**Background**

A rental firm lends assembly equipment to small workshops that seal lamps, housings and control boxes with silicone. It needs a two-table benchtop glue robot with its own wheeled feeder. Units move from site to site, run two shifts and are set up by people who have not seen them before.

The maker is a general machinery builder. It has its own machining, sheet-metal, welding, printing and assembly departments, and outside suppliers for castings, forgings, mouldings, extrusions, springs, circuit boards and finishes.

**Goals**

- The operator loads one table while the other is worked.
- Needle travel relative to each table: 500 mm across, 300 mm front to back, 100 mm up and down. Speeds: 400 mm/s level, 200 mm/s upright.
- Payload: 6 kg on each table, 3 kg at the tool.
- Parts up to 170 x 130 mm, glued on surfaces 10 to 80 mm above the table. Fixtures use M5 screws at 50 mm pitch.
- The needle returns to a taught point within 0.1 mm, and does not string or drip once shut.
- One person changes a glue cartridge without tools.

**Constraints**

- 300 sets a year.
- The robot works within 750 mm of bench width and 650 mm of depth. The feeder, lid shut, stands beside it on the same level within 300 x 450 mm, 900 mm high. Hoses, leads and plugs are not counted.
- Robot and feeder together: under 100 kg.
- Supply: 220 V, 300 W at most, and shop air at 6 bar.
- Cartridge: 2600 ml, 119 mm outside, 115 mm bore, 300 mm long with its 22 mm spout. Glue pressure up to 6 bar; anything that stores compressed air is relieved at 7 bar and proved at 1.5 times that.
- An emergency stop is within reach. The tool must not drop when power fails.
- Spilt glue must not reach guides or drives.
- The electrics can be serviced with the robot on its bench.

**Design reasoning**

**What the loads are**

I take 5 m/s² as the level acceleration, which reaches 400 mm/s in 16 mm. A table unit weighs about 1.9 kg, so 7.9 kg moves with its load: 40 N. The head weighs about 9 kg with its tool load: 45 N. The upright slide and load weigh about 4.9 kg: 48 N just to hold. In the feeder, 7 bar acts on the lid.

**Two tables under one head**

1. **A fixed gantry, with each table on its own axis.** A gantry that travels over fixed tables would carry the 3.6 kg beam, a 0.7 kg motor and the 9 kg head. That needs 67 N before any uprights are added, and the beam would pass over the part being loaded. Here the tables run under the needle separately, 214 mm apart.

2. **Aluminium plate for the frame.** The bed is 12 mm 6061 on two 15 mm side rails. In steel the bed alone would add about 16 kg, more than the whole margin under 100 kg.

3. **Columns 15 mm thick.** They are thin across the machine, where the head accelerates. Two of them, 137.5 mm deep, 369 mm free and taken as fixed at both ends, give 24 x 69 000 x 38 700 / 369³ = 1 280 N/mm, or 0.035 mm of sway at 45 N. At 10 mm thick it would be 0.12 mm.

4. **A plain 15 mm beam plate, 148 mm high.** It carries two rails 80 mm apart. The head hangs in front and twists it. At mid-span about 3.8 N m goes to each side: 3 800 x 288 / (26 000 x 166 000) = 0.00025 rad, or 0.09 mm at the lowest needle position. This repeats, so a taught path includes it. A box beam would be stiffer but harder to fit with rails and motor.

**One drive, used four times**

5. **Belts rather than screws.** A 10 mm lead screw needs 2 400 rpm for 400 mm/s, where a stepper has lost much of its torque. A 20-tooth, 3 mm belt pulley moves 60 mm a turn and needs 400 rpm. At 3 200 microsteps a turn, one step is 0.019 mm.

6. **A NEMA 23 stepper of 1.2 N m on every axis.** On the 9.55 mm pitch radius it holds 125 N; 0.8 N m running gives 84 N. The tables need 40 N and X needs 45 N, plus friction. Z needs 48 N plus 12 N to accelerate at 2.5 m/s².

7. **A steel-cord belt, 10 mm wide.** Tension of 65 N plus 125 N loads the cords to 190 N of 320 allowed. Seven teeth in the clamp share the pull at 18 N each.

8. **The motor sits in a pocket with a 6 mm web.** The 24 mm shaft then stands 18 mm proud and carries the belt's full width. Through a full 12 mm plate it would reach only the belt's middle.

9. **Size 15 rails with two blocks each.** The Z load, 79 mm ahead of its rail seat, puts 4.9 x 9.81 x 79 / 44 = 86 N on each block, little for this size. One rail serves each table and Z.

10. **Rubber buffers beyond the software limits.** A loaded table at 400 mm/s carries 0.63 J and squeezes a 42 N/mm buffer 5.5 mm, or 9 mm with the motor still pulling. It has 11 mm.

**Keeping glue out of the guides**

11. **The table reaches round a fixed cover.** A yoke passes under a 144 mm stainless cover and rises outside it to the table. The deck slot lies wholly under the cover, so no opening faces the needle. Glue could still spread 20 mm under a cover's end and reach the slot, so a 2 mm rim is glued round it; the yoke passes 1 mm above. Across the beam, two spacers carry the head round a cover in the same way.

**Shutting off without a string**

12. **A valve that closes upward.** Its poppet opens 4 mm downward and rises to shut, which draws glue back from the needle. A valve closing downward would push a drop out.

13. **A spring shuts it without air.** It gives about 46 N, against 11 to 35 N from glue at 6 bar, depending on where the cone seals. Friction of stem seal and piston comes off what is left and has to be measured; too much of it calls for a stiffer spring. Open, it gives about 70 N; a 20 mm air piston at 5 bar pushes with 157 N.

**Feeding from a cartridge**

14. **The glue stays off the head.** A full cartridge weighs about 3 kg, the whole tool load, before anything holds it. It stands in a tank on the cart and feeds through a hose.

15. **Tank air presses on the follower.** The glue needs 0.6 x π/4 x 115² = 6.2 kN. A cylinder at shop pressure would have to be as wide as the cartridge, and the plastic wall would carry the glue pressure alone. In the tank it has air outside. A 25 mm cylinder only keeps the follower square.

16. **A 5 mm steel tube with a 15.5 mm thick neck.** Hoop stress at 7 bar is 0.7 x 74.5 / 5 = 10 MPa. The neck is thick because it holds the seal groove and carries the lugs.

17. **A cast lid with one hinge and one swing bolt.** The seal's outside diameter of 151 mm gives 12.5 kN at 7 bar, of which the M12 bolt takes 6.5 kN: 78 MPa. It stretches about 0.03 mm and the hinge pin has up to 0.2 mm of play, which the seal's 0.7 mm squeeze bridges; how far the lid itself bends has to be worked out. Five turns of the hand nut free it.

**Stopping, and reaching the electrics**

18. **A spring-applied brake on Z.** Its 2 N m equals 209 N at the belt, against 48 N. The stop button cuts brake and valve at once; a relay holds motor power 0.15 s longer, so that Z is braked first.

19. **Electrics on a front drawer.** Two rear screws free the tray, and looped looms let it come out 450 mm. The four drivers take 6.4 A and the board about 1 A, of the supply's 8.8 A.

20. **Leads that follow the motion.** Z wiring climbs the left column and crosses in a cable chain; the X motor's lead uses the right column and the X home switch's lead the left. The valve's air lines are tied to the glue hose.

**Making 300 sets**

- Frame, handles, carriages and tool parts: milled 6061 plate or bar. Rail seats and motor pilots are cut in one set-up, so they stay in line.
- Skins: laser-cut, folded sheet, with 0.6 mm beside folds for bends and paint. It needs no dedicated tools.
- Valve: mostly turned parts, some with milled spanner flats; PTFE seat.
- Pendant shells: nylon powder printing, which spares two moulds.
- Tank and cart: cut, turned and welded steel. The lid is sand-cast with 1.5 degrees of draft, because arm, disc and fork are one shape; only its working faces, gaps and holes are machined.
- Bought: motors, rails, belts, drivers, supply, cylinders, regulators and fittings.

**Assembly and service**

1. Join bed and side rails; fit the table drives, walls and columns.
2. Close the base and fit its handles; add yokes, covers and tables.
3. Fit the X drive to the beam on the bench, then bolt the beam to the columns.
4. Build the Z unit, lay the chain, fit covers and the tested valve.
5. Connect the looms in front of the base and slide in the tray.
6. Build the cart, connect hose and air, purge and home.

Removing a table and its cover bares the rail, belt and pulleys through the deck slot.

The robot weighs about 60 kg, too much for two people. Four handles, two on the bed's edges and two on the columns, stand evenly about its centre of mass, which lies about 330 mm behind its front. Four people lift 15 kg each, or about 19 kg once the guard is on.

**Check against the brief**

- Travel, and loading one table during work: met.
- Speeds and payloads: met by the force sums; to be tested.
- Part size: met. Tables are 196 x 145 mm and take M5 at 50 mm pitch; the needle stands 4 to 104 mm above them.
- Return within 0.1 mm, and clean shut-off: to be tested.
- Tool-free cartridge change: met for a cartridge that slides freely. The lifter starts to yield at about 60 N, so a spout stuck by cured glue is to be tested; if the lifter bends, it needs thicker sheet.
- Robot space: met, about 710 x 555 mm with its handles. The cable chain overhangs the right side at the end of X.
- Feeder space: met, about 280 x 433 mm with the castors and their brake pedals turned outward, and 793 mm high.
- Mass: 86 kg estimated; to be weighed.
- Power: about 180 W at 24 V, within 300 W after supply losses; to be measured.
- Pressure: 7 bar relief fitted; each tank to be proved at 10.5 bar.
- Stop button: within reach, on the deck 192 mm behind the front and 20 mm from the right side.
- Stop, power failure: brake force met, timing to be tested.
- Glue protection: met for falling drops. Glue that spreads under a cover's end meets the slot's 2 mm rim; whether that holds it back is to be tested.
- Service on the bench: met, if the two rear screws can be reached.
- Set-up by newcomers: not shown. The valve's two air lines are alike, and swapped they open it at rest; they need fittings that differ.
- Two shifts: the life of belts, guides and valve seals isn't shown yet, and must be worked out.

A weak spot that stays open: two belt runs pull the motor shaft sideways with 130 N, high for a motor without an outer bearing. Bearing life needs a sum before release as well as a test; if it falls short, the shaft must get an outer bearing.

Dangers I don't accept:

- A broken Z belt would let the slide fall, since the brake is on the motor. A spring balance must carry its 48 N; without a tool load the motor then holds 29 N. The head has no free room for it, so its place, and its life over two shifts, have to be worked out.
- With the lid open and the tank empty, an estimated 25 N down on the cylinder's end can tip the cart if its castors are turned inward. Their brakes only keep it from rolling away. It needs a support that stands out on the hinge side whenever the lid is open; its reach has to be worked out.
- Nothing locks the clamp nut while the tank holds pressure. It needs a lock that opens only when the tank is vented; how the pressure holds it shut has to be worked out.
- There is no guard between the operator and the moving tables. One must enclose head and tables but leave the stop button within reach, with a door for each table that keeps it still while open and leaves the head and the other table out of reach; its fit within 750 x 650 mm and the 14 kg left has to be worked out.

The model that follows doesn't have the spring balance, the cart's support, the nut's lock, the guard or the differing air fittings yet; all of them hold up its release.

design.py (build123d, millimetres) builds the pieces and their assembly, and ends with product, the parts list, where each made piece names the folder of its shop programs. Its other words: bodies: what moves as one, the first standing still; joins: how the copies of a body hold; joints: a tree, each at 0 in the pose drawn; after: joints that move first; holds_by: the pair that keeps a setting, or hand, or load; stops: copies that meet at the end of a range; couples: gears, screws, belts and cables; springs: their two ends; cables: drawn only; order: each copy with the way it comes from, and how far; show: about six seconds of the product at work; comes_out: pulls right out; carries: the load of its use; yearly: how many are made in a year; spec: the ratings, loads, sizes and flows of such a product; drives: what moves each axis; tools: tool points with their payload. Part 1 of 5:

FILE: design.py
"""Two-table benchtop glue dispensing robot, 500 x 300 x 300 x 100 mm, with its 2600 ml feeder cart."""

import functools
import math
from collections import defaultdict, namedtuple

from build123d import *


# ---------------------------------------------------------------- threads and sheet
PITCH = {3: 0.5, 4: 0.7, 5: 0.8, 6: 1, 8: 1.25, 10: 1.5, 12: 1.75}
CLEAR = {3: 3.4, 4: 4.5, 5: 5.5, 6: 6.6, 8: 9}
COUNTERBORE = {3: 6.5, 4: 8, 5: 10, 6: 11, 8: 15}
CLINCH_HOLE = {3: 4.2, 4: 5.4}
G18, G18_PITCH = 9.73, 0.907  # ISO 228 G1/8
G38, G38_PITCH = 16.66, 1.337  # ISO 228 G3/8
DOWEL, DOWEL_CORE, DOWEL_TIGHT, DOWEL_FREE = 5, 4.9, 4.98, 5.1  # reamed for the press, and for the piece that is put over it
DOWEL_CLOSE = 5.02  # likewise, where two dowels stand close together
THIN, THICK, HEAVY, CART_T = 1, 1.5, 2, 3  # sheet of covers, base, brackets and cart; each is bent at a radius of its thickness
EDGE_BREAK = 0.2  # on sheet that is too large to tumble: the flat blank is brushed on both faces
PLAY = 0.6  # beside a folded edge: 0.3 for the bend, and two coats of powder

# ---------------------------------------------------------------- base
BASE_W, BASE_D = 620, 550
PAN_Z, DECK_Z, SKIRT = 25, 150, 15
SHELL_X, SHELL_Y, SHELL_TOP = BASE_W / 2 - THIN - PLAY, THIN + PLAY, DECK_Z - 2 * THIN
FLOOR_Z = PAN_Z + THICK
PAN_X, PAN_FRONT, PAN_LIP = SHELL_X - THICK, 5, 22
SHELL_SCREWS_Y, SHELL_SCREW_Z = (60, 275, 490), 38
NOTCH_W, NOTCH_TOP, PANEL_Y = 392, 80, 15
PANEL_SCREWS_X, PANEL_SCREW_Z = (-176, 0, 176), 36
ROCKER_AT, ROCKER_HOLE = (-151, 57), (30, 22)
DSUB_AT, DSUB_HOLE, DSUB_PITCH = (156, 52), (19.3, 10.7), 25  # IEC 60807 shell size E
PEEP_D = 22
FOOT_X, FEET_Y, FOOT_D = 266, (43, 507), 48
FRAME_FRONT, FRAME_BACK = 24, BASE_D - THICK
BED_W, BED_T, BED_Z = 590, 12, 97
BED_UNDER = BED_Z - BED_T
BED_WINDOW, BED_WINDOWS = (80, 130), [(s * 200, y) for s in (-1, 1) for y in (150, 310)]
BED_SCREWS_Y, PAN_SCREWS_Y, SIDE_T = (70, 240, 380, 536), (120, 275, 420), 15
SIDE_WAYS_Y, SIDE_WAY_D, SIDE_WAY_Z = (190, 320, 470), 32, 58
WALL_W, WALL_T, WALL_H = 540, 12, DECK_Z - THIN - BED_Z
WALLS_Y, WALL_SCREWS_X, SPINE_SCREWS_Y = (30, 520), (-235, -25, 25, 235), (80, 270, 460)
DECK_SCREWS_X, DECK_SCREW_Y, REAR_LIP_X = (-265, -190, 190, 265), 540, 277
REAR_SCREWS = [(-200, 91), (0, 91), (200, 91), (-FOOT_X, 45), (FOOT_X, 45)]
FAN_AT, FAN_PITCH, INLET_AT, INLET_HOLE = (215, 55), 40, (-215, 55), (47, 28)
SOCKET_AT, SERIAL_AT = (-60, 63), (62, 55)
BUTTON_X, STOP_Y, BUTTONS_Y = 290, 192, (156, 125, 94, 63)
BUTTON_PLATE = (32, 182, 131)  # width, length, middle
SLOT_RIM = 6  # width of the rim round a deck slot; it is 2 high, and the yoke passes 3 above the deck
# Lifting handles: y and height of their middles, on the bed's edge and on the column, evenly about the centre of mass
CARRY_AT, CARRY_PITCH, CARRY_SIDE, CARRY_BAR, CARRY_OUT, CARRY_SINK = [(180, BED_Z - BED_T / 2), (478, 130)], 116, 16, 10, 350, 37
CARRY_SCREWS = [[(y + s * CARRY_PITCH / 2, z) for s in (-1, 1)] for y, z in CARRY_AT]
# the electrics, on a tray that lies on the pan and is drawn out at the front with the blue panel
TRAY_TOP, TRAY_X, TRAY_BACK, TRAY_WALL, TRAY_LIP, TRAY_TONGUE = FLOOR_Z + THICK, 190, 440, 44, 18, 45
TRAY_SCREWS = [(-30, 37), (30, 37)]  # through the rear panel
BONDS_AT = {"blue panel": (-110, 58), "rear panel": (-165, 55), "shell": (150, 62)}
EARTH_AT, TRAY_EARTH_AT = (-215, 120), (-85, 90)  # the first stands in the pan, under a window of the bed
SUPPLY_SIZE, SUPPLY_HOLES = (115, 215, 30), [(-75, 12.5), (75, 12.5)]  # in its side
SUPPLY_AT = (THICK - TRAY_X + SUPPLY_SIZE[0] / 2, 285)
DRIVERS_AT, DRIVER_PITCH = {"left table": (145, 352), "right table": (145, 232), "x": (145, 112), "z": (15, 150)}, 112
RELAY_AT, RELAY_PITCH = (-130, 118), 48
BOARD_AT, BOARD_SIZE, BOARD_HOLES, BOARD_T, BOARD_LIFT = (-5, 325), (100, 150), (90, 140), 1.6, 8
BOARD_PLUGS = {"supply": (-43, -54), "stop": (-43, -36), "brake": (-43, -16), "relay": (-43, 2), "x home": (-43, 20), "z home": (-43, 38), "left home": (-22, -68), "right home": (0, -68),
               "pendant": (22, -68), "left table": (43, 50), "right table": (43, 34), "x": (43, 18), "z": (43, 2), "buttons": (43, -30), "feeder": (-22, 68), "fan": (0, 68), "serial": (20, 68)}
VENTS_AT, VENT = [(-215, y) for y in range(160, 401, 12)], (30, 5)
# The frame's leads reach the tray in two flat looms, one beside each wall, whose loops let it come out 450 mm.
LOOM_CLAMP, LOOM_Z, RAIL_CLAMP_Y, TRAY_CLAMP_Y = (12, 41, 6.5), 50, 260, 433  # width, height, depth
LOOP_X, LOOP_FRONT, LOOP_BACK, LOOM_Y = 215, 222, 465, 413

# ---------------------------------------------------------------- the belt drive that all four axes share
# In an axis's frame x runs along the travel, y from the belt's middle toward its clamp, and z up from the plate.
MOTOR_SIDE, MOTOR_HOLES, MOTOR_PILOT, MOTOR_L, SHAFT_D, SHAFT_L = 56.4, 47.14, 38.1, 56, 8, 24  # NEMA 23
MOTOR_WEB, MOTOR_FLANGE, MOTOR_POCKET, BRAKE_L = 6, 5, 58, 36
# The belt is tensioned to 65 N. At the motor's peak its cords carry 190 N of the 320 allowed, and each of the jaw's seven teeth 18 N of 25.
BELT_PITCH, BELT_W, BELT_Z, BELT_BACK, BELT_TOOTH, PULLEY_TEETH = 3, 10, 12, 1.2, 1.2, 20  # ISO 13050 HTD 3M
PULLEY_R, FLANGE_D, HUB_Z = 9.2, 23, 2
RAIL_W, RAIL_H, RAIL_PITCH, RAIL_SINK = 15, 10, 40, 1  # MGN15
BLOCK_L, BLOCK_W, BLOCK_HOLES, GUIDE_H = 42, 32, (20, 25), 16  # MGN15C
SLED_UNDER = GUIDE_H - RAIL_SINK
SLED_T, CHANNEL_Z, CHANNEL_Y = 16, 24, (-14, 24)
SLED_TOP = SLED_UNDER + SLED_T
ANVIL_L, ANVIL_Y, ANVIL_SCREWS = 24, (PULLEY_R + BELT_BACK, 20.5), [(-8, 15), (8, 15)]
JAW_L, JAW_T, JAW_H, JAW_MIDDLE, JAW_SCREWS = 22, 6, 22, 13, [(x, z) for x in (-3.5, 3.5) for z in (-8, 8)]  # its ends, as high as the belt, pass between the wheels' flanges
SLIDER_X, SLIDER_W, SLIDER_T, LUG_T, LUG_H, LUG_W = (-20, 5), 34, 5, 7, 22, 16  # the guide blocks pass beside it
LOCK_SCREWS, TENSION_Z, TAKE_UP, KEY_D = [(-12, -13), (-12, 13)], (8, 17.5), 2, 7
TENSION_TIP = FLANGE_D / 2 + TAKE_UP + 0.5  # from the idler's pin: the screws stay clear of the wheel over the whole take-up
BEARING_BORE, BEARING_D, BEARING_W, BEARING_Z, INNER_RING_D = 5, 13, 4, 8, 7.6  # 695
SWITCH_OFF, SWITCH_SCREWS, SWITCH_PLUG, SWITCH_WAY_D = 26, [(10, -3.5), (10, 3.5)], 14, 12
FLAG_SCREWS = [(-6, -7), (6, -7)]
# Buffers: diameter, length, thread, stud. Each is squeezed along its axis, and has 7 mm or more before metal meets metal.
TABLE_BUFFER = (20, 35, 6, 10)  # 42 N/mm: it stops a loaded table at 400 mm/s in 5.5 mm, and in 9 with the motor pulling; it has 11
BUFFER, BUFFER_GAP, BUFFER_Z = (20, 15, 6, 8), 1, 23  # 98 N/mm: a pair stops the loaded head in 3.4 mm, and one the Z slide in 4, with the motor pulling

# ---------------------------------------------------------------- tables
TABLE_X, TABLE_Y, Y_TRAVEL = 107, 125, 300
TABLE_W, TABLE_L, TABLE_T, TABLE_Z = 196, 145, 8, 192
TABLE_SCREWS, TABLE_GRID = [(x, y) for x in (-82, 82) for y in (-45, 45)], 50
TABLE_DOWELS = [(-82, 0), (82, 0)]
Y_BELT_X, Y_MIDDLE = 119, TABLE_Y + Y_TRAVEL / 2
YOKE_W, YOKE_L, YOKE_Z, YOKE_FLOOR, CHEEK_T = 176, 110, 153, 10, 12
SADDLE_L, SADDLE_Y, WEB_T, WEB_Y, WEB_SCREWS, WEB_DOWELS = 102, -70, 20, -5, (-24, 0, 24), (-42, 42)
DECK_SLOT_X, DECK_SLOT = 104, (76, 464, 5)  # with table and cover off, it bares rail, blocks, belt, pulley and idler
COVER_W, COVER_Z, COVER_SIDE, COVER_END = 144, 175, 10, 19
COVER_SCREW_X, COVER_SCREW_Z = 40, 165
POST_W, POST_H, POST_SCREW_X = 136, 22, 58

# ---------------------------------------------------------------- gantry
COLUMN_Y, COLUMN_IN, COLUMN_T = 410, 280, 15
COLUMN_X = COLUMN_IN + COLUMN_T / 2
COLUMN_SCREWS_Z = (165, 448)
COLUMN_BOLTS_Y, COLUMN_DOWELS_Y = (426, 462, 498, 534), (444, 516)
BEAM_Z, BEAM_COVER_H, BEAM_COVER_Y, BEAM_COVER_LIP = 540, 150, 374, 10
BEAM_Y, BEAM_T, BEAM_L, BEAM_H = 418, 15, 604, BEAM_COVER_H - 2 * THIN
BEAM_BOLTS, BEAM_DOWEL, END_SCREWS, HOOD_SCREWS_X = (-62, 62), 47, (-37, 37), (-180, 0, 180)
MOTOR_BAY, X_BUFFERS = 36, (-63, 63)  # the X motor draws back into the column's bay until its pulley is out of the beam
END_T = (BASE_W - BEAM_L) / 2
BEAM_COVER_SCREWS = [(s * (BASE_W - END_T) / 2, z) for s in (-1, 1) for z in (-50, 50)]
HOLDER_Y, HOLDER_Z, HOLDER_W, HOLDER_H, HOLDER_OUT, HOLDER_LIP = 420, 445, 84, 41, 33.5, 12
HOLDER_SCREWS = [(412, 476), (427, 476)]
X_TRAVEL, HEAD_X = 500, -31
X_SLED_W, SPACER_AT, SPACER_H, SPACER_SCREW_X = 72, 83, 12, 28
CHAIN_Y, CHAIN_W, CHAIN_H, CHAIN_R, CHAIN_LINK = 450, 30, 15, 44, 23
CHAIN_START, CHAIN_BEND_X, CHAIN_RAMP, CHAIN_WAY_X = -272, 166, 42, -246
CHAIN_SCREWS_X, CHAIN_SCREW_Y, CHAIN_WAY = -218, 9.5, (32, 22, 6)
HOOD_Z = BEAM_Z + BEAM_COVER_H / 2

# ---------------------------------------------------------------- head
Z_TRAVEL, Z_MIDDLE, Z_BELT_X = 100, 604, -21
HEAD_W, HEAD_FRONT, HEAD_BACK, HEAD_BOTTOM, HEAD_BROW, HEAD_ROOF, HEAD_BROW_R = 105, 312, 475, 470, 706, 12, 10
HEAD_STEP_Z, HEAD_SCREWS_Z = 634, (505, 606)
BACK_Y, BACK_T, BACK_Z = 358, 12, (451, 711)
ARM_X, ARM_W, ARM_T, ARM_SCREWS_X = 38, 24, 10, (-6, 6)
ARM_Z = HOOD_Z + 2 * CHAIN_R - ARM_T / 2
ANCHOR_T, ANCHOR_W, ANCHOR_SCREW_Y = 11, 27, 8.5
STOP_BLOCK, STOP_BLOCK_Y, STOP_SCREW_Y = (18, 24, 34), -59, 6.5
TAIL_W, BAR_TOP, BAR_BOTTOM, BAR_SCREW_X = 44, 7, -26, 13
SLIDE_DOWELS, PLATE_DOWELS = [(-16, -17), (16, -17)], [(-40, -17), (40, -17)]  # from the bar's screws
TOOL_Y, TOOL_T, TOOL_W, TOOL_TAIL_W = 301, 8, 104, 32
TOOL_TOP, TOOL_SHOULDER, TOOL_NECK, TOOL_END = 483, 345, 309, 266
TOOL_HOLE_X, TOOL_HOLE_PITCH, BAR_Z = 46, 35, 404
BAR_T = BACK_Y - SLED_TOP - TOOL_Y - TOOL_T

# ---------------------------------------------------------------- suck-back valve
VALVE_Y, NEEDLE_Z, VALVE_D, STROKE = 279, 246, 22, 4
NOZZLE_Z, BODY_Z, VALVE_YOKE_Z, AIR_Z, AIR_H = 263, 297, 408, 459, 37
VALVE_YOKE_W, VALVE_WINDOW, AIR_SIDE, AIR_HOLES = 32, (20, 37, 8), 36, 24  # window: width, height, sill
CLAMP_Z, CLAMP_W, CLAMP_T, INLET_Z, INLET_OUT = 357, 38, 14, 378, 32
CLAMP_SCREW_X, CLAMP_DOWELS = 5.5, [(-14, 0), (14, 0)]
RIM_D, RIM_H, VALVE_FLATS, FLAT_L = 25, 2, 19, 9  # the rim lies on the clamp
BODY_L = VALVE_YOKE_Z - BODY_Z
SPIGOT_M, SPIGOT_LOW, SPIGOT_HIGH, GLAND_M, FINE = 16, 10, 7, 10, 1
SPIGOT_FLATS, YOKE_LOCK_M, YOKE_LOCK_Z = 14, 4, 4  # a set screw on either flat of the upper spigot holds the yoke square to the tool plate
STEM_D, STEM_Z, STEM_L, STEM_THREADS = 5, 277, 177, (8, 10)
ROD_D, ROD_M, ROD_FLATS, STEM_CONE, POPPET_FLATS = 8, 4, 7, 2.5, 8  # the stem's M4 end and cone pass through the seal without cutting it
CHAMBER_D, CHAMBER_TOP, SEAL_D, SEAL_H, GLAND_DEEP = 10, 90, 8.3, 2.6, 7
SEAT_D, SEAT_T, SEAT_BORE = 14.6, 4, 7
COLLAR_Z, ROD_Z, SPRING_D, SPRING_WIRE, SPRING_FREE = 440, 444, 12, 1.5, 29
PILOT_D, PILOT_L = 8.6, 2  # the spring's seats
GLAND_Z, GLAND_HEAD = VALVE_YOKE_Z + SPIGOT_HIGH + 1, 3
SEAT_Z = BODY_Z - SPIGOT_LOW - SEAT_T

# ---------------------------------------------------------------- teach pendant
PENDANT_AT, PENDANT_TURN = (-238, 46), 8
PENDANT_L, GRIP_W, GRIP_L, PENDANT_W, FLARE_L, PENDANT_H, PENDANT_SPLIT, PENDANT_WALL = 180, 78, 85, 104, 25, 27, 16, 2.5
PENDANT_BOSSES = [(x, y) for x in (-30, 30) for y in (24, 168)]
PENDANT_BOARD, PENDANT_BOARD_Y, PENDANT_PLUG_Z = (70, 156), 96, 9
SCREEN, SCREEN_Y, KEYPAD, KEYPAD_Y = (66, 46), 136, (62, 82), 56

# ---------------------------------------------------------------- feeder cart
CART_X, CART_FRONT, CART_W, CART_L, CART_Z, CART_SKIRT = -471, -25, 238, 395, 72, 22
CASTORS_AT, PAD, PAD_T, WHEEL_D, WHEEL_W, TRAIL = [(x, y) for x in (-92, 92) for y in (4, 341)], 40, 12, 40, 20, 10
TUBE, TUBE_WALL, HANDLE_Z = 20, 1.5, 702
HANDLE_Y = CART_FRONT + CART_L - TUBE / 2 - 2 * CART_T
HOLSTER_D, HOLSTER_WALL, HOLSTER_H, HOLSTER_EDGE, HOLSTER_Z = 48, 4, 16, 1, 533
HOLSTER_WAIST = (22.5, 9, 12)  # under its rim: radius, from, to
TANK_Y, TANK_D, TANK_WALL, TANK_TOP = 130, 159, 5, 421
NECK_Z, NECK_BORE, NECK_SPIGOT = 335, 128, 10  # a thick ring, which carries the lugs and the seal and centres the cartridge; its seam is ground flush
FLOOR_T, FLOOR_SPIGOT, OUTLET_Z, RISER_Y = 28, 4, 16, 112
TAB_R, TAB_T, TAB_W, TABS_TURN = 92, 5, 24, (-90, 30, 150)
LID_D, LID_Z, LID_H, LID_RECESS_D, LID_DRAFT = 176, 445, 30, 162, 1.5
LID_HOLLOW_D, LID_T, LID_PARTING, ARM_ROUND = 138, 12, 12, 12
NOSE_FACE_D, NOSE_FACE_T, NOSE_SEAL = 36, 11, (27, 1.5)  # under the lid: the face for the rod's gland, and the recess for its O-ring
ROD_GLAND_D, ROD_GLAND_L, ROD_GLAND_FLATS, ROD_GLAND_RELIEF, ROD_SEAL_D = 32, 15, 24, 2.3, 13.4
LID_RING, LID_CORD, LID_GROOVE = 145, 3, (71.5, 75.5, 2.3)  # the ring lies in the neck's upper face, against the groove's outer wall
HINGE_X, HINGE_Z, HINGE_W, HINGE_T, HINGE_R, PIN_D = -103, 386, 34, 15, 13, 12
SWING_X, SWING_Z, SWING_L, EYE_W, EAR_T, FORK_X, FORK_W = 94, 360, 120, 14, 8, 116, 38
NUT_D, NUT_L, TOMMY_D, TOMMY_L, TOMMY_Z = 20, 67, 8, 70, 56
NUT_CONE, NUT_SEAT_D = 3, 21  # its nose lies in a countersink, so that a loaded nut can't slip out of the fork
NUT_SINK = NUT_CONE + (NUT_SEAT_D - NUT_D) / 2
LID_OPEN, SWING_OPEN, PIN_GRIP_L, LUG_HEEL = 80, 180, 34, (18.5, 10.5)  # the lid's weight passes over its hinge at 52 degrees
PORTS = {"relief": (33, 0), "air": (-59, 11), "vent": (-48, -36), "plug": (-59, -11)}
CYLINDER_D, CYLINDER_TOP, PUSH_TRAVEL, TANG_M = 30, 771, 250, 16
NOSE_M, NOSE_PITCH, NOSE_L, PUSH_ROD_D, ROD_PITCH = 22, 1.5, 20, 10, 1.25  # ISO 6432, bore 25
PUSHER_D, PUSHER_Z, PUSHER_H = 92, 395, 14  # it finds the cartridge's mouth 12 mm off centre; the neck allows 4.5
LIFTER_W, LIFTER_FOOT, LIFTER_LEG, LIFTER_TAB, LIFTER_TOP = 26, (64, 44), 62, 47, 428
CARTRIDGE_BORE, CARTRIDGE_WALL, SPOUT_D, SOCKET_DEEP, CUP_D, CUP_T, CUP_SCREW_R = 115, 2, 22, 22, 120, 10, 27
GUARD_W, GUARD_Y, GUARD_SCREW_Y, STRIP_W, STRIP_Z = 37, -34, -45, 32, (544, 729)
HAND_VALVE_Z, REED_Z = 521, 553
HOSE_D, TUBE_D, TIE_W = 15, 4, 3.6
PLUG_D, PLUG_L, PLUG_Z = 11, 36, 170  # in the reed switch's lead, beside the right post
BOX_Y, BOX_W, BOX_D, BOX_H, BOX_LIP = 310, 108, 80, 76, 16
GAUGES_AT, GAUGE_D, GAUGE_STEM = [(-27, -17), (27, -17)], 42, 13  # the valve's air and the tank's, read from above
BOX_BOLTS, BOX_SCREWS_Y, REGULATORS_X, REGULATOR_Z = [(-18, -28), (18, -28)], (-24, 24), (-30, 30), 44
SOLENOID_SCREWS, BOX_WAY, BOX_WAY_AT, BOX_SOCKET_AT = [(-12, -8), (12, -8)], (76, 16, 8), (0, 44), (36, 17)

# ---------------------------------------------------------------- the four axes
Drive = namedtuple("Drive", "frame travel pulley idler sled clamp rails rail_l blocks home")


def table_drive(side):
    frame = Plane((side * Y_BELT_X, Y_MIDDLE, BED_Z), x_dir=(0, -side, 0), z_dir=(0, 0, 1)).location
    return Drive(frame, Y_TRAVEL, -side * 198, side * 213, side * Y_TRAVEL / 2, 0, (-34,), 430, 30, side)


DRIVES = {
    "left table": table_drive(-1),
    "right table": table_drive(1),
    "x": Drive(Plane((0, BEAM_Y, BEAM_Z), x_dir=(1, 0, 0), z_dir=(0, -1, 0)).location, X_TRAVEL, 275, -280, HEAD_X, -3, (-40, 40), 600, 21.5, -1),
    "z": Drive(Plane((HEAD_X + Z_BELT_X, BACK_Y, Z_MIDDLE), x_dir=(0, 0, 1), z_dir=(0, -1, 0)).location, Z_TRAVEL, 75, -105, 0, -6, (-34,), 200, 22, 1),
}


def grid(across, along, at=(0, 0)):
    return [(at[0] + i * across / 2, at[1] + j * along / 2) for i in (-1, 1) for j in (-1, 1)]


def centres(name):
    return abs(DRIVES[name].pulley - DRIVES[name].idler)


def rail_holes(length):
    count = math.ceil(length / RAIL_PITCH)
    return [(k - (count - 1) / 2) * RAIL_PITCH for k in range(count)]


def block_places(drive):
    return [(s * drive.blocks, y) for y in drive.rails for s in (-1, 1)]


def slider_place(drive):
    return Pos(drive.idler, 0) * Rot(Z=0 if drive.idler < 0 else 180)


def switch_place(drive):
    return Pos(drive.home * (drive.travel / 2 + 5), drive.rails[0] - SWITCH_OFF) * Rot(Z=0 if drive.home < 0 else 180)


def flag_place(drive):
    return Pos(0, drive.rails[0] - SWITCH_OFF, SLED_UNDER)


# ================================================================ features
CUT = Mode.SUBTRACT
FACING = {"+Z": (0, 0, 0), "-Z": (180, 0, 0), "+X": (0, 90, 0), "-X": (0, -90, 0), "+Y": (-90, 0, 0), "-Y": (90, 0, 0)}


def sites(facing, level, points, frame=Pos()):
    """Places on a face, their z pointing out of it; the points are the two other coordinates, in the order x, y, z."""
    k = "XYZ".index(facing[1])
    return [frame * Location((*p[:k], level, *p[k:]), FACING[facing]) for p in points]


def block(x0, x1, y0, y1, z0, z1, mode=Mode.ADD):
    with Locations(((x0 + x1) / 2, (y0 + y1) / 2, (z0 + z1) / 2)):
        Box(abs(x1 - x0), abs(y1 - y0), abs(z1 - z0), mode=mode)


def prism(axis, sketch, start, end, mode=Mode.ADD):
    """Extrudes a sketch of the two other coordinates along an axis."""
    plane = {"X": Plane.YZ.offset(start), "Y": Plane.XZ.offset(-start), "Z": Plane.XY.offset(start)}[axis]
    extrude(sketch.moved(plane.location), amount=end - start, dir=[float(a == axis) for a in "XYZ"], mode=mode)


def outline(*corners):
    """A closed sketch through corners; a third number rounds that corner."""
    with BuildSketch() as sketch:
        Polygon(*[c[:2] for c in corners], align=None)
        for corner in corners:
            if len(corner) > 2:
                fillet(sketch.vertices().sort_by_distance(corner[:2])[0], corner[2])
    return sketch.sketch


def rounded(width, height, radius, *places):
    """Rectangles with round corners, slots or discs, as a sketch."""
    with BuildSketch() as sketch:
        with Locations(*(places or [(0, 0)])):
            if width == height == 2 * radius:
                Circle(radius)
            elif min(width, height) == 2 * radius:
                SlotOverall(max(width, height), 2 * radius, rotation=90 * (height > width))
            else:
                RectangleRounded(width, height, radius)
    return sketch.sketch


def disc(d, *places):
    return rounded(d, d, d / 2, *places)


def hexagon(flats):
    with BuildSketch() as sketch:
        RegularPolygon(flats / 2, 6, major_radius=False)
    return sketch.sketch


def folded(t, *corners, radius=None):
    """The section of folded sheet: the corners follow one face, and the metal lies to their left."""
    inner = radius or t
    points = [Vector(*c) for c in corners]
    ways = [(b - a).normalized() for a, b in zip(points, points[1:])]
    lefts = [Vector(-w.Y, w.X) for w in ways]
    near, far = [corners[0]], [tuple(points[0] + lefts[0] * t)[:2]]
    for p, m, n in zip(points[1:], lefts, lefts[1:]):
        left_turn = m.cross(n).Z > 0
        q = p + (m + n) * (t / (1 + m.dot(n)))
        near.append((p.X, p.Y, inner + t * left_turn))
        far.append((q.X, q.Y, inner + t * (not left_turn)))
    return outline(*near, corners[-1], tuple(points[-1] + lefts[-1] * t)[:2], *far[::-1])


def break_edges(part, t, size):
    """Breaks the outline, slots, windows and large holes of a piece of sheet, on both faces; a size of 0 leaves them as the laser does."""
    if size:
        cut_faces = [face for face in part.faces() if any(abs(edge.length - t) < 1e-4 for edge in face.edges())]
        rims = {edge for face in cut_faces for edge in face.edges()}
        chamfer([edge for face in part.faces() if face not in cut_faces for edge in face.edges() if edge in rims and not (edge.is_closed and edge.radius < PEEP_D / 2 - 1)], size)


@functools.cache
def spun(*profile):
    with BuildPart() as part:
        revolve(outline(*profile).moved(Plane.XZ.location), Axis.Z)
    return part.part


def turned(profile, places=(Pos(),), mode=Mode.ADD):
    """Revolves a profile of (radius, z) about the z of each place."""
    solid = spun(*profile)
    with Locations(*places):
        add(solid, mode=mode)


def rounds(places, *steps, mode=Mode.ADD):
    """Cylinders (diameter, from, to) along the z of each place."""
    for d, z0, z1 in steps:
        turned([(0, z0), (d / 2, z0), (d / 2, z1), (0, z1)], places, mode)


def point_of(d):
    """The length of a 140 degree drill's point."""
    return d / 2 * math.tan(math.radians(20))


def drilled(places, d, depth, blind=False):
    turned([(0, 0), (d / 2, 0), (d / 2, -depth), (0, -depth - blind * point_of(d))], places, CUT)


def tapped(places, m, depth, pitch=None):
    """A blind thread of that depth, drilled three pitches deeper."""
    pitch = pitch or PITCH[m]
    core, deep = round(m - pitch, 1), depth + 3 * pitch
    turned([(0, 0), (m / 2, 0), (m / 2, -depth), (core / 2, -depth), (core / 2, -deep), (0, -deep - point_of(core))], places, CUT)


def counterbored(places, m, through, sink):
    head, shank = COUNTERBORE[m] / 2, CLEAR[m] / 2
    turned([(0, 0), (head, 0), (head, -sink), (shank, -sink), (shank, -through), (0, -through)], places, CUT)


def dowelled(places, depth, d=DOWEL_TIGHT):
    """A blind reamed hole with a lead-in."""
    r, core = d / 2, DOWEL_CORE
    turned([(0, 0), (r + 0.3, 0), (r, -0.3), (r, -depth), (core / 2, -depth), (core / 2, -depth - 1), (0, -depth - 1 - point_of(core))], places, CUT)


def drive_seats(drive, frame, thickness, ends, pocket):
    """What a plate needs to carry an axis: rail grooves between ends, the motor's pocket and pilot, and the tapped holes."""
    with Locations(frame):
        for y in drive.rails:
            block(*ends, y - RAIL_W / 2 - 0.05, y + RAIL_W / 2 + 0.05, -RAIL_SINK, 0, CUT)
    extrude(pocket.moved(frame * Pos(drive.pulley, 0, -thickness)), amount=thickness - MOTOR_WEB, dir=Plane(frame).z_dir, mode=CUT)
    pilot = MOTOR_PILOT / 2 + 0.025
    turned([(0, 0), (pilot, 0), (pilot, 0.5 - MOTOR_WEB), (pilot + 0.5, -MOTOR_WEB), (0, -MOTOR_WEB)], [frame * Pos(drive.pulley, 0)], CUT)
    drilled(sites("+Z", 0, grid(MOTOR_HOLES, MOTOR_HOLES, (drive.pulley, 0)), frame), 4, MOTOR_WEB)
    tapped(sites("+Z", -RAIL_SINK, [(x, y) for y in drive.rails for x in rail_holes(drive.rail_l)], frame), 3, 7.5)
    drilled(sites("+Z", 0, LOCK_SCREWS, frame * slider_place(drive)), 4, thickness)
    drilled(sites("+Z", 0, [(drive.idler, 0)], frame), 6 + 2 * TAKE_UP, thickness)  # for the tip of the idler's pin
    tapped(sites("+Z", 0, SWITCH_SCREWS, frame * switch_place(drive)), 3, 7)
    drilled([frame * switch_place(drive)], SWITCH_WAY_D, thickness)  # for the switch's plug


def sled_holes(drive):
    """The holes of a carriage for its guide blocks, belt anvil and flag."""
    counterbored(sites("+Z", SLED_TOP, [p for at in block_places(drive) for p in grid(*BLOCK_HOLES, at)]), 3, SLED_T, 7.5)
    counterbored(sites("+Z", SLED_TOP, ANVIL_SCREWS, Pos(drive.clamp, 0)), 4, SLED_TOP - CHANNEL_Z, 4)
    tapped(sites("-Z", 0, FLAG_SCREWS, flag_place(drive)), 3, 6.5)


# ================================================================ frame
def make_bed():
    frames = {name: Pos(0, 0, -BED_Z) * DRIVES[name].frame for name in ("left table", "right table")}
    with BuildPart() as part:
        prism("Z", rounded(BED_W, FRAME_BACK - FRAME_FRONT, 3, (0, (FRAME_FRONT + FRAME_BACK) / 2)), -BED_T, 0)
        prism("Z", rounded(*BED_WINDOW, 12, *BED_WINDOWS), -BED_T, 0, CUT)
        for name, frame in frames.items():
            drive_seats(DRIVES[name], frame, BED_T, (-BASE_D / 2, BASE_D / 2), rounded(MOTOR_POCKET, MOTOR_POCKET, 5.5))
        counterbored(sites("+Z", 0, [(s * FOOT_X, y) for s in (-1, 1) for y in BED_SCREWS_Y]), 6, BED_T, 6.5)
        drilled(sites("+Z", 0, [(x, y) for x in WALL_SCREWS_X for y in WALLS_Y] + [(0, y) for y in SPINE_SCREWS_Y]), CLEAR[5], BED_T)
        drilled(sites("+Z", 0, [(s * COLUMN_X, y) for s in (-1, 1) for y in COLUMN_BOLTS_Y]), CLEAR[8], BED_T)
        dowelled(sites("+Z", 0, [(s * COLUMN_X, y) for s in (-1, 1) for y in COLUMN_DOWELS_Y]), 8)
        tapped(sites("+Y", FRAME_BACK, [(x, z - BED_Z) for x, z in REAR_SCREWS[:3]]), 4, 10)
        for facing, s in (("-X", -1), ("+X", 1)):
            tapped(sites(facing, s * BED_W / 2, [(y, z - BED_Z) for y, z in CARRY_SCREWS[0]]), 6, 13)
    return part.part


def make_side_rail():
    high = BED_UNDER - FLOOR_Z
    with BuildPart() as part:
        block(-SIDE_T / 2, SIDE_T / 2, FRAME_FRONT, FRAME_BACK, 0, high)
        prism("X", disc(SIDE_WAY_D, *[(y, SIDE_WAY_Z - FLOOR_Z) for y in SIDE_WAYS_Y]), -SIDE_T / 2, SIDE_T / 2, CUT)
        tapped(sites("+Z", high, [(0, y) for y in BED_SCREWS_Y]), 6, 13)
        tapped(sites("-Z", 0, [(0, y) for y in FEET_Y]), 8, 17)
        tapped(sites("-Z", 0, [(0, y) for y in PAN_SCREWS_Y]), 4, 10)
        tapped(sites("+Y", FRAME_BACK, [(0, REAR_SCREWS[-1][1] - FLOOR_Z)]), 4, 10)
    return part.part


TABLE_BUFFERS = [(s * (Y_BELT_X + DRIVES["left table"].rails[0]), BUFFER_Z) for s in (-1, 1)]


def make_cross_wall():
    sink = Y_MIDDLE - abs(DRIVES["left table"].idler) - WALLS_Y[0] + WALL_T / 2 - TENSION_TIP - 20
    with BuildPart() as part:
        block(-WALL_W / 2, WALL_W / 2, -WALL_T / 2, WALL_T / 2, 0, WALL_H)
        counterbored(sites("-Y", -WALL_T / 2, [(s * Y_BELT_X, z) for s in (-1, 1) for z in TENSION_Z]), 4, WALL_T, sink)
        drilled(sites("-Y", -WALL_T / 2, TABLE_BUFFERS), TABLE_BUFFER[2], WALL_T)
        tapped(sites("-Z", 0, [(x, 0) for x in WALL_SCREWS_X]), 5, 10)
        tapped(sites("+Z", WALL_H, [(s * TABLE_X + k * POST_SCREW_X, 0) for s in (-1, 1) for k in (-1, 1)]), 4, 10)
    return part.part


def make_centre_wall():
    with BuildPart() as part:
        block(-WALL_T / 2, WALL_T / 2, WALLS_Y[0] + WALL_T / 2 + 0.5, WALLS_Y[1] - WALL_T / 2 - 0.5, 0, WALL_H)
        tapped(sites("-Z", 0, [(0, y) for y in SPINE_SCREWS_Y]), 5, 10)
    return part.part


def make_lifting_handle():
    """Its feet pass through the shell and stand on the frame at x = 0."""
    out, half = CARRY_OUT - BED_W / 2, (CARRY_PITCH + CARRY_SIDE) / 2
    inner, grip = half - CARRY_SIDE, out - CARRY_BAR
    with BuildPart() as part:
        prism("Z", outline((0, -half), (out, -half, 2.5), (out, half, 2.5), (0, half), (0, inner), (grip, inner, 5), (grip, -inner, 5), (0, -inner)), -CARRY_SIDE / 2, CARRY_SIDE / 2)
        rims = part.edges().group_by(Axis.Z)
        chamfer([*rims[0], *rims[-1]], 2)
        counterbored(sites("+X", out, [(s * CARRY_PITCH / 2, 0) for s in (-1, 1)]), 6, out, CARRY_SINK)
    return part.part


# ================================================================ the base's skin
def tray_studs():
    drivers = [(x, y + s * DRIVER_PITCH / 2) for x, y in DRIVERS_AT.values() for s in (-1, 1)]
    return drivers + [(RELAY_AT[0] + s * RELAY_PITCH / 2, RELAY_AT[1]) for s in (-1, 1)]


PAN_SCREWS = [(s * FOOT_X, y) for s in (-1, 1) for y in PAN_SCREWS_Y]


def make_tray(edge_break=EDGE_BREAK):
    """A channel with a lip for the blue panel, and a tongue that passes between the tables' motors to the rear panel."""
    face, bend, down = PANEL_Y + THICK, 2 * THICK + 0.5, Pos(0, 0, -FLOOR_Z)
    with BuildPart() as part:
        prism("Y", folded(THICK, (-TRAY_X, TRAY_WALL), (-TRAY_X, 0), (TRAY_X, 0), (TRAY_X, TRAY_WALL)), face + bend, TRAY_BACK)
        prism("X", folded(THICK, (face, TRAY_LIP), (face, 0), (face + 10, 0)), bend - TRAY_X, TRAY_X - bend)
        prism("X", folded(THICK, (TRAY_BACK, 0), (FRAME_BACK, 0), (FRAME_BACK, TRAY_LIP)), -TRAY_TONGUE, TRAY_TONGUE)
        drilled(sites("-Z", 0, [*tray_studs(), TRAY_EARTH_AT]), 4, THICK)
        drilled(sites("-Z", 0, grid(*BOARD_HOLES, BOARD_AT)), CLINCH_HOLE[3], THICK)
        drilled(sites("-X", -TRAY_X, SUPPLY_HOLES, Pos(0, SUPPLY_AT[1], THICK)), CLEAR[4], THICK)
        drilled(sites("-Y", face, [(x, PANEL_SCREW_Z) for x in PANEL_SCREWS_X], down), CLINCH_HOLE[3], THICK)
        drilled(sites("+Y", FRAME_BACK, TRAY_SCREWS, down), CLINCH_HOLE[4], THICK)
        break_edges(part, THICK, edge_break)
    return part.part


def make_pan(edge_break=EDGE_BREAK):
    with BuildPart() as part:
        prism("Y", folded(THICK, (-PAN_X, PAN_LIP), (-PAN_X, 0), (PAN_X, 0), (PAN_X, PAN_LIP)), PAN_FRONT, FRAME_BACK)
        block(-NOTCH_W / 2 - 3, NOTCH_W / 2 + 3, 0, PANEL_Y + 2 * THICK + PLAY, 0, THICK, CUT)
        prism("Z", rounded(*VENT, VENT[1] / 2, *VENTS_AT), 0, THICK, CUT)
        drilled(sites("-Z", 0, [(s * FOOT_X, y) for s in (-1, 1) for y in FEET_Y]), CLEAR[8], THICK)
        drilled(sites("-Z", 0, PAN_SCREWS), CLEAR[4], THICK)
        drilled(sites("-Z", 0, [EARTH_AT]), 4, THICK)
        for facing, s in (("-X", -1), ("+X", 1)):
            drilled(sites(facing, s * PAN_X, [(y, SHELL_SCREW_Z - PAN_Z) for y in SHELL_SCREWS_Y]), CLINCH_HOLE[4], THICK)
        break_edges(part, THICK, edge_break)
    return part.part


def make_shell(edge_break=EDGE_BREAK):
    with BuildPart() as part:
        prism("Z", folded(THICK, (-SHELL_X, BASE_D), (-SHELL_X, SHELL_Y), (SHELL_X, SHELL_Y), (SHELL_X, BASE_D)), 0, SHELL_TOP - PAN_Z)
        block(-NOTCH_W / 2, NOTCH_W / 2, 0, PANEL_Y, 0, NOTCH_TOP - PAN_Z, CUT)
        drilled(sites("-Y", SHELL_Y, [(s * Y_BELT_X, BED_Z + BELT_Z - PAN_Z) for s in (-1, 1)]), PEEP_D, THICK)
        feet = [(y, z - PAN_Z) for pair in CARRY_SCREWS for y, z in pair]
        prism("X", rounded(CARRY_SIDE + 2 * PLAY, CARRY_SIDE + 2 * PLAY, 2, *feet), -SHELL_X, SHELL_X, CUT)  # for the handles' feet
        for facing, s in (("-X", -1), ("+X", 1)):
            drilled(sites(facing, s * SHELL_X, [(y, SHELL_SCREW_Z - PAN_Z) for y in SHELL_SCREWS_Y]), CLEAR[4], THICK)
        break_edges(part, THICK, edge_break)
    return part.part


def dsub_cutout(x, z, start, end):
    prism("Y", rounded(*DSUB_HOLE, 2, (x, z)), start, end, CUT)
    prism("Y", disc(3.2, (x - DSUB_PITCH / 2, z), (x + DSUB_PITCH / 2, z)), start, end, CUT)


def make_blue_panel(edge_break=EDGE_BREAK):
    half, top, rim = NOTCH_W / 2 - PLAY, NOTCH_TOP - PLAY - PAN_Z, SHELL_Y - PANEL_Y
    with BuildPart() as part:
        prism("Z", folded(THICK, (half, rim), (half, THICK), (-half, THICK), (-half, rim)), 0, top - 2 * THICK - 0.5)
        prism("X", folded(THICK, (THICK, 0), (THICK, top), (rim, top)), 2 * THICK + 0.5 - half, half - 2 * THICK - 0.5)
        prism("Y", rounded(*ROCKER_HOLE, 0.5, (ROCKER_AT[0], ROCKER_AT[1] - PAN_Z)), 0, THICK, CUT)
        dsub_cutout(DSUB_AT[0], DSUB_AT[1] - PAN_Z, 0, THICK)
        drilled(sites("-Y", 0, [(x, PANEL_SCREW_Z - PAN_Z) for x in PANEL_SCREWS_X]), CLEAR[3], THICK)
        break_edges(part, THICK, edge_break)
    return part.part


def make_rear_panel(edge_break=EDGE_BREAK):
    top, half, down = DECK_Z - THIN - PAN_Z, PAN_X - PLAY, Pos(0, 0, -PAN_Z)
    with BuildPart() as part:
        block(-half, half, 0, THICK, 0, top - 2 * THICK - 0.5)
        prism("X", folded(THICK, (THICK, 0), (THICK, top), (-15, top)), -REAR_LIP_X, REAR_LIP_X)
        grille = [(FAN_AT[0] + x, FAN_AT[1] - PAN_Z) for x in range(-18, 19, 6)]
        prism("Y", rounded(4, 30, 2, *grille), 0, THICK, CUT)
        prism("Y", rounded(*INLET_HOLE, 1, (INLET_AT[0], INLET_AT[1] - PAN_Z)), 0, THICK, CUT)
        dsub_cutout(SERIAL_AT[0], SERIAL_AT[1] - PAN_Z, 0, THICK)
        drilled(sites("+Y", THICK, [SOCKET_AT], down), 16.2, THICK)
        drilled(sites("+Y", THICK, REAR_SCREWS + TRAY_SCREWS + grid(FAN_PITCH, FAN_PITCH, FAN_AT), down), CLEAR[4], THICK)
        drilled(sites("+Z", top, [(x, DECK_SCREW_Y - FRAME_BACK) for x in DECK_SCREWS_X]), CLINCH_HOLE[4], THICK)
        break_edges(part, THICK, edge_break)
    return part.part


def button_holes(top):
    drilled(sites("+Z", top, [(BUTTON_X, STOP_Y)]), 22.3, THIN)  # IEC 60947-5-1, 22 mm
    drilled(sites("+Z", top, [(BUTTON_X, y) for y in BUTTONS_Y]), 16.2, THIN)


def make_deck(edge_break=EDGE_BREAK):
    half, bend = BASE_W / 2, 2 * THIN + 0.3
    with BuildPart() as part:
        prism("Y", folded(THIN, (half, -SKIRT), (half, 0), (-half, 0), (-half, -SKIRT)), bend, BASE_D)
        prism("X", folded(THIN, (20, 0), (0, 0), (0, -SKIRT)), bend - half, half - bend)
        for s in (-1, 1):
            block(s * (COLUMN_IN - PLAY), s * half, COLUMN_Y - PLAY, BASE_D, -SKIRT, 0, CUT)
        prism("Z", rounded(*DECK_SLOT, *[(s * DECK_SLOT_X, Y_MIDDLE) for s in (-1, 1)]), -THIN, 0, CUT)
        posts = [(s * TABLE_X + k * POST_SCREW_X, y) for s in (-1, 1) for k in (-1, 1) for y in WALLS_Y]
        drilled(sites("+Z", 0, posts + [(x, DECK_SCREW_Y) for x in DECK_SCREWS_X]), CLEAR[4], THIN)
        button_holes(0)
        break_edges(part, THIN, edge_break)
    return part.part


def make_button_plate(edge_break=EDGE_BREAK):
    width, length, middle = BUTTON_PLATE
    with BuildPart() as part:
        prism("Z", rounded(width, length, 5), 0, THIN)
        with Locations((-BUTTON_X, -middle)):
            button_holes(THIN)
        break_edges(part, THIN, edge_break)
    return part.part


def make_slot_rim(edge_break=EDGE_BREAK):
    width, length, radius = DECK_SLOT
    with BuildPart() as part:
        prism("Z", rounded(width + 2 * SLOT_RIM, length + 2 * SLOT_RIM, radius + SLOT_RIM), 0, HEAVY)
        prism("Z", rounded(width, length, radius), 0, HEAVY, CUT)
        break_edges(part, HEAVY, edge_break)
    return part.part


# ================================================================ parts of every drive
def make_idler_slider():
    with BuildPart() as part:
        prism("Z", rounded(SLIDER_X[1] - SLIDER_X[0], SLIDER_W, 2, (sum(SLIDER_X) / 2, 0)), 0, SLIDER_T)
        block(SLIDER_X[0], SLIDER_X[0] + LUG_T, -LUG_W / 2, LUG_W / 2, SLIDER_T, LUG_H)
        prism("Z", rounded(CLEAR[4] + 2 * TAKE_UP, CLEAR[4], CLEAR[4] / 2, *LOCK_SCREWS), 0, SLIDER_T, CUT)
        drilled(sites("+Z", SLIDER_T, [(0, 0)]), 5, SLIDER_T)
        drilled(sites("-X", SLIDER_X[0], [(0, z) for z in TENSION_Z]), 4, LUG_T)
    return part.part


IDLER_R, IDLER_H = PULLEY_R - BELT_TOOTH, BELT_W + 3
IDLER_SEAT = BEARING_Z - (BELT_Z - IDLER_H / 2)
IDLER_FIT = (BEARING_D + 0.03) / 2  # the outer rings turn with the load, and are set in retaining compound
IDLER_BORE = [(IDLER_FIT + 0.4, IDLER_H), (IDLER_FIT, IDLER_H - 0.4), (IDLER_FIT, IDLER_SEAT), (5.5, IDLER_SEAT), (5.5, 0)]


def make_idler_wheel():
    rim = FLANGE_D / 2
    with BuildPart() as part:
        turned([(rim, 0), (rim, 1), (IDLER_R, 1), (IDLER_R, IDLER_H - 1), (rim, IDLER_H - 1), (rim, IDLER_H), *IDLER_BORE])
    return part.part


PIN_GRIP, PIN_THREAD, PIN_SLOT = BEARING_Z + 2 * BEARING_W + 0.5, 7, 1.5
IDLER_PIN = [(0, -PIN_GRIP), (2, -PIN_GRIP), (2.5, 0.5 - PIN_GRIP), (2.5, 0), (3.7, 0), (3.7, 3.1), (3.3, 3.5), (0, 3.5)]


def make_idler_pin():
    with BuildPart() as part:
        turned(IDLER_PIN)
        block(-4, 4, -PIN_SLOT / 2, PIN_SLOT / 2, IDLER_PIN[-1][1] - PIN_SLOT, IDLER_PIN[-1][1], CUT)
    return part.part


IDLER_SPACER = [(2.6, 0), (3.7, 0), (3.7, BEARING_Z - SLIDER_T), (2.6, BEARING_Z - SLIDER_T)]


def make_idler_spacer():
    with BuildPart() as part:
        turned(IDLER_SPACER)
    return part.part


def make_belt_anvil():
    with BuildPart() as part:
        block(-ANVIL_L / 2, ANVIL_L / 2, *ANVIL_Y, 1, CHANNEL_Z)
        drilled(sites("+Y", ANVIL_Y[1], JAW_SCREWS, Pos(0, 0, BELT_Z)), CLEAR[3], ANVIL_Y[1] - ANVIL_Y[0])
        tapped(sites("+Z", CHANNEL_Z, ANVIL_SCREWS), 4, 8.5)
    return part.part


JAW_GROOVES, JAW_GROOVE = [k * BELT_PITCH for k in range(-3, 4)], (2, 12, 1.3)  # width, length, depth


def make_belt_jaw():
    width, length, depth = JAW_GROOVE
    with BuildPart() as part:
        side = [(JAW_MIDDLE / 2, -JAW_H / 2), (JAW_MIDDLE / 2, -BELT_W / 2, 2.5), (JAW_L / 2, -BELT_W / 2), (JAW_L / 2, BELT_W / 2), (JAW_MIDDLE / 2, BELT_W / 2, 2.5), (JAW_MIDDLE / 2, JAW_H / 2)]
        prism("Z", outline(*side, *[(-x, -y, *r) for x, y, *r in side]), -JAW_T, 0)
        prism("Z", rounded(width, length, width / 2, *[(x, 0) for x in JAW_GROOVES]), -depth, 0, CUT)
        drilled(sites("+Z", 0, JAW_SCREWS), 3, JAW_T)
    return part.part


def make_home_flag():
    with BuildPart() as part:
        prism("X", folded(THIN, (THIN / 2, -10), (THIN / 2, 0), (-11.5, 0)), -10, 10)
        drilled(sites("+Z", 0, FLAG_SCREWS), CLEAR[3], THIN)
    return part.part


# ================================================================ tables
def make_saddle():
    top = YOKE_Z - BED_Z
    with BuildPart() as part:
        block(-SADDLE_L / 2, SADDLE_L / 2, SADDLE_Y, CHANNEL_Y[1], SLED_UNDER, SLED_TOP)
        block(-SADDLE_L / 2, SADDLE_L / 2, WEB_Y - WEB_T / 2, WEB_Y + WEB_T / 2, SLED_TOP, top)
        block(-SADDLE_L / 2, SADDLE_L / 2, *CHANNEL_Y, SLED_UNDER, CHANNEL_Z, CUT)
        sled_holes(DRIVES["left table"])
        tapped(sites("+Z", top, [(x, WEB_Y) for x in WEB_SCREWS]), 5, 11)
        dowelled(sites("+Z", top, [(x, WEB_Y) for x in WEB_DOWELS]), 12)
    return part.part


YOKE_H, YOKE_WEB_X = TABLE_Z - TABLE_T - YOKE_Z, Y_BELT_X + WEB_Y - TABLE_X


def make_table_yoke():
    with BuildPart() as part:
        block(-YOKE_W / 2, YOKE_W / 2, -YOKE_L / 2, YOKE_L / 2, 0, YOKE_H)
        block(CHEEK_T - YOKE_W / 2, YOKE_W / 2 - CHEEK_T, -YOKE_L / 2, YOKE_L / 2, YOKE_FLOOR, YOKE_H, CUT)
        counterbored(sites("+Z", YOKE_FLOOR, [(YOKE_WEB_X, y) for y in WEB_SCREWS]), 5, YOKE_FLOOR, 6)
        tapped(sites("+Z", YOKE_H, TABLE_SCREWS), 5, 11)
        dowelled(sites("+Z", YOKE_H, TABLE_DOWELS), 12)
        dowelled(sites("-Z", 0, [(YOKE_WEB_X, y) for y in WEB_DOWELS]), 4.5, DOWEL_CLOSE)
    return part.part


def make_table():
    with BuildPart() as part:
        prism("Z", rounded(TABLE_W, TABLE_L, 3), 0, TABLE_T)
        counterbored(sites("+Z", TABLE_T, TABLE_SCREWS), 5, TABLE_T, 5)
        drilled(sites("+Z", TABLE_T, [(i * TABLE_GRID, j * TABLE_GRID) for i in (-1, 0, 1) for j in (-1, 0, 1)]), 5, TABLE_T)  # M5 for fixtures
        dowelled(sites("-Z", 0, TABLE_DOWELS), 4.5, DOWEL_FREE)
    return part.part


def make_cover_post():
    foot = POST_SCREW_X - 10
    with BuildPart() as part:
        half = POST_W / 2
        prism("Y", outline((-half, 0), (-foot, 0), (-foot, 5, 4), (foot, 5, 4), (foot, 0), (half, 0), (half, POST_H), (-half, POST_H)), -WALL_T / 2, WALL_T / 2)
        drilled(sites("-Y", -WALL_T / 2, [(s * COVER_SCREW_X, COVER_SCREW_Z - DECK_Z) for s in (-1, 1)]), 4, WALL_T)
        counterbored(sites("+Z", POST_H, [(s * POST_SCREW_X, 0) for s in (-1, 1)]), 4, POST_H, 5)
    return part.part


def make_table_cover(edge_break=EDGE_BREAK):
    half, end, bend = COVER_W / 2, (WALLS_Y[1] - WALLS_Y[0] + WALL_T) / 2 + THICK, 2 * THICK + 0.3
    with BuildPart() as part:
        prism("Y", folded(THICK, (half, -COVER_SIDE), (half, 0), (-half, 0), (-half, -COVER_SIDE)), bend - end, end - bend)
        prism("X", folded(THICK, (end, -COVER_END), (end, 0), (-end, 0), (-end, -COVER_END)), bend - half, half - bend)
        prism("Y", disc(CLEAR[4], *[(s * COVER_SCREW_X, COVER_SCREW_Z - COVER_Z) for s in (-1, 1)]), -end, end, CUT)
        break_edges(part, THICK, edge_break)
    return part.part

# ================================================================ gantry
def make_column():
    front, seat, down = COLUMN_Y + THIN, BEAM_Y + BEAM_T, Pos(0, -COLUMN_Y, -BED_Z)
    ledge, top, bay, half = BEAM_Z - BEAM_H / 2, BEAM_Z + BEAM_H / 2, BEAM_Y + MOTOR_WEB + MOTOR_L + MOTOR_BAY, MOTOR_POCKET / 2 + 3
    with BuildPart() as part:
        side = outline((front, BED_Z), (FRAME_BACK, BED_Z), (FRAME_BACK, top), (seat, top), (seat, BEAM_Z + half), (bay, BEAM_Z + half, 9),
                       (bay, BEAM_Z - half, 9), (seat, BEAM_Z - half), (seat, ledge), (front, ledge))
        prism("X", side.moved(Pos(-COLUMN_Y, -BED_Z)), -COLUMN_T / 2, COLUMN_T / 2)
        drilled(sites("+X", COLUMN_T / 2, [(seat - 4, ledge + 4)], down), 14, COLUMN_T)  # clears the corner of the beam's seat
        tapped(sites("-Z", BED_Z, [(0, y) for y in COLUMN_BOLTS_Y], down), 8, 20)
        dowelled(sites("-Z", BED_Z, [(0, y) for y in COLUMN_DOWELS_Y], down), 9, DOWEL_FREE)
        tapped(sites("-Y", seat, [(0, BEAM_Z + z) for z in BEAM_BOLTS], down), 8, 16)
        dowelled(sites("-Y", seat, [(0, BEAM_Z + BEAM_DOWEL)], down), 10)
        tapped(sites("-Y", front, [(0, z) for z in COLUMN_SCREWS_Z], down), 3, 7)
        tapped(sites("+Y", FRAME_BACK, [(0, z) for z in COLUMN_SCREWS_Z], down), 3, 7)
        drilled(sites("+X", COLUMN_T / 2, CARRY_SCREWS[1], down), 6, COLUMN_T)  # M6 for a lifting handle
    return part.part


def make_right_column_cover(edge_break=EDGE_BREAK):
    wide, deep, low = BASE_W / 2 - COLUMN_IN, FRAME_BACK + THIN - COLUMN_Y, SHELL_TOP + PLAY
    with BuildPart() as part:
        prism("Z", folded(THIN, (0, 0), (wide, 0), (wide, deep), (0, deep)), low - DECK_Z, HOOD_Z - THIN - PLAY - DECK_Z)
        block(0, wide, 0, BEAM_Y + BEAM_T + PLAY - COLUMN_Y, HOOD_Z - BEAM_COVER_H - DECK_Z, HOOD_Z - DECK_Z, CUT)
        prism("Y", disc(CLEAR[3], *[(COLUMN_T / 2, z - DECK_Z) for z in COLUMN_SCREWS_Z]), 0, deep, CUT)
        break_edges(part, THIN, edge_break)
    return part.part


def make_left_column_cover(edge_break=EDGE_BREAK):
    with BuildPart() as part:
        add(make_right_column_cover(edge_break).mirror(Plane.YZ))
    return part.part


def make_beam():
    half = BEAM_L / 2
    with BuildPart() as part:
        block(-half, half, -BEAM_H / 2, BEAM_H / 2, -BEAM_T, 0)
        drive_seats(DRIVES["x"], Pos(), BEAM_T, (-half, half), rounded(2 * MOTOR_POCKET, MOTOR_POCKET, 5.5, (MOTOR_POCKET / 2, 0)))
        counterbored(sites("+Z", 0, [(s * COLUMN_X, y) for s in (-1, 1) for y in BEAM_BOLTS]), 8, BEAM_T, 8.5)
        dowelled(sites("-Z", -BEAM_T, [(s * COLUMN_X, BEAM_DOWEL) for s in (-1, 1)]), 6.5, DOWEL_FREE)
        for facing, s in (("-X", -1), ("+X", 1)):
            tapped(sites(facing, s * half, [(y, -BEAM_T / 2) for y in END_SCREWS]), 5, 11)
        for facing, s in (("-Y", -1), ("+Y", 1)):
            tapped(sites(facing, s * BEAM_H / 2, [(x, -BEAM_T / 2) for x in HOOD_SCREWS_X]), 3, 7)
    return part.part


def end_plate(side):
    """In the beam's frame, with its inner face at x = 0."""
    outer, inner = ("+X", "-X")[::side]
    front = BEAM_Y - BEAM_COVER_Y - THIN
    with BuildPart() as part:
        block(0, side * END_T, PLAY - BEAM_H / 2, BEAM_H / 2 - PLAY, -BEAM_T, front)  # the cover's lips fit between the two plates
        counterbored(sites(outer, side * END_T, [(y, -BEAM_T / 2) for y in END_SCREWS]), 5, END_T, 5)
        drilled(sites(inner, 0, [(y, BUFFER_Z) for y in X_BUFFERS]), BUFFER[2], END_T)
        tapped(sites("+Z", front, [(side * END_T / 2, y) for _, y in BEAM_COVER_SCREWS[:2]]), 3, 7)
        if side < 0:
            counterbored(sites(outer, -END_T, [(0, z) for z in TENSION_Z]), 4, END_T, BASE_W / 2 + DRIVES["x"].idler - TENSION_TIP - 12)
        else:
            prism("X", rounded(MOTOR_POCKET, 2 * BEAM_T, 4, (0, -BEAM_T - MOTOR_WEB + 1)), 0, 2, CUT)  # clears the motor
            drilled(sites(outer, END_T, [(z - BEAM_Z, BEAM_Y - y) for y, z in HOLDER_SCREWS]), 3, END_T)
    return part.part


def make_left_end_plate():
    return end_plate(-1)


def make_right_end_plate():
    return end_plate(1)


def make_beam_cover(edge_break=EDGE_BREAK):
    high, inside = BEAM_COVER_H / 2, BEAM_L / 2 - 0.5
    with BuildPart() as part:
        prism("X", folded(THIN, (BEAM_COVER_LIP, high), (0, high), (0, -high), (BEAM_COVER_LIP, -high)), -inside, inside)
        block(-BASE_W / 2, BASE_W / 2, 0, THIN, 2 * THIN + 0.3 - high, high - 2 * THIN - 0.3)
        drilled(sites("-Y", 0, BEAM_COVER_SCREWS), CLEAR[3], THIN)
        break_edges(part, THIN, edge_break)
    return part.part


def make_beam_hood(edge_break=EDGE_BREAK):
    high, deep, inside = BEAM_COVER_H / 2, FRAME_BACK + THIN - BEAM_Y, COLUMN_IN - PLAY
    with BuildPart() as part:
        prism("X", folded(THIN, (0, -high), (deep, -high), (deep, high), (0, high)), -inside, inside)
        block(-BASE_W / 2, BASE_W / 2, 0, deep - 2 * THIN - 0.3, high - THIN, high)
        prism("Z", disc(CLEAR[3], *[(x, BEAM_T / 2) for x in HOOD_SCREWS_X]), -high, high, CUT)
        drilled(sites("+Z", high, [(CHAIN_SCREWS_X, CHAIN_Y - BEAM_Y + s * CHAIN_SCREW_Y) for s in (-1, 1)]), CLINCH_HOLE[3], THIN)
        prism("Z", rounded(*CHAIN_WAY, (CHAIN_WAY_X, CHAIN_Y - BEAM_Y)), high - THIN, high, CUT)
        break_edges(part, THIN, edge_break)
    return part.part
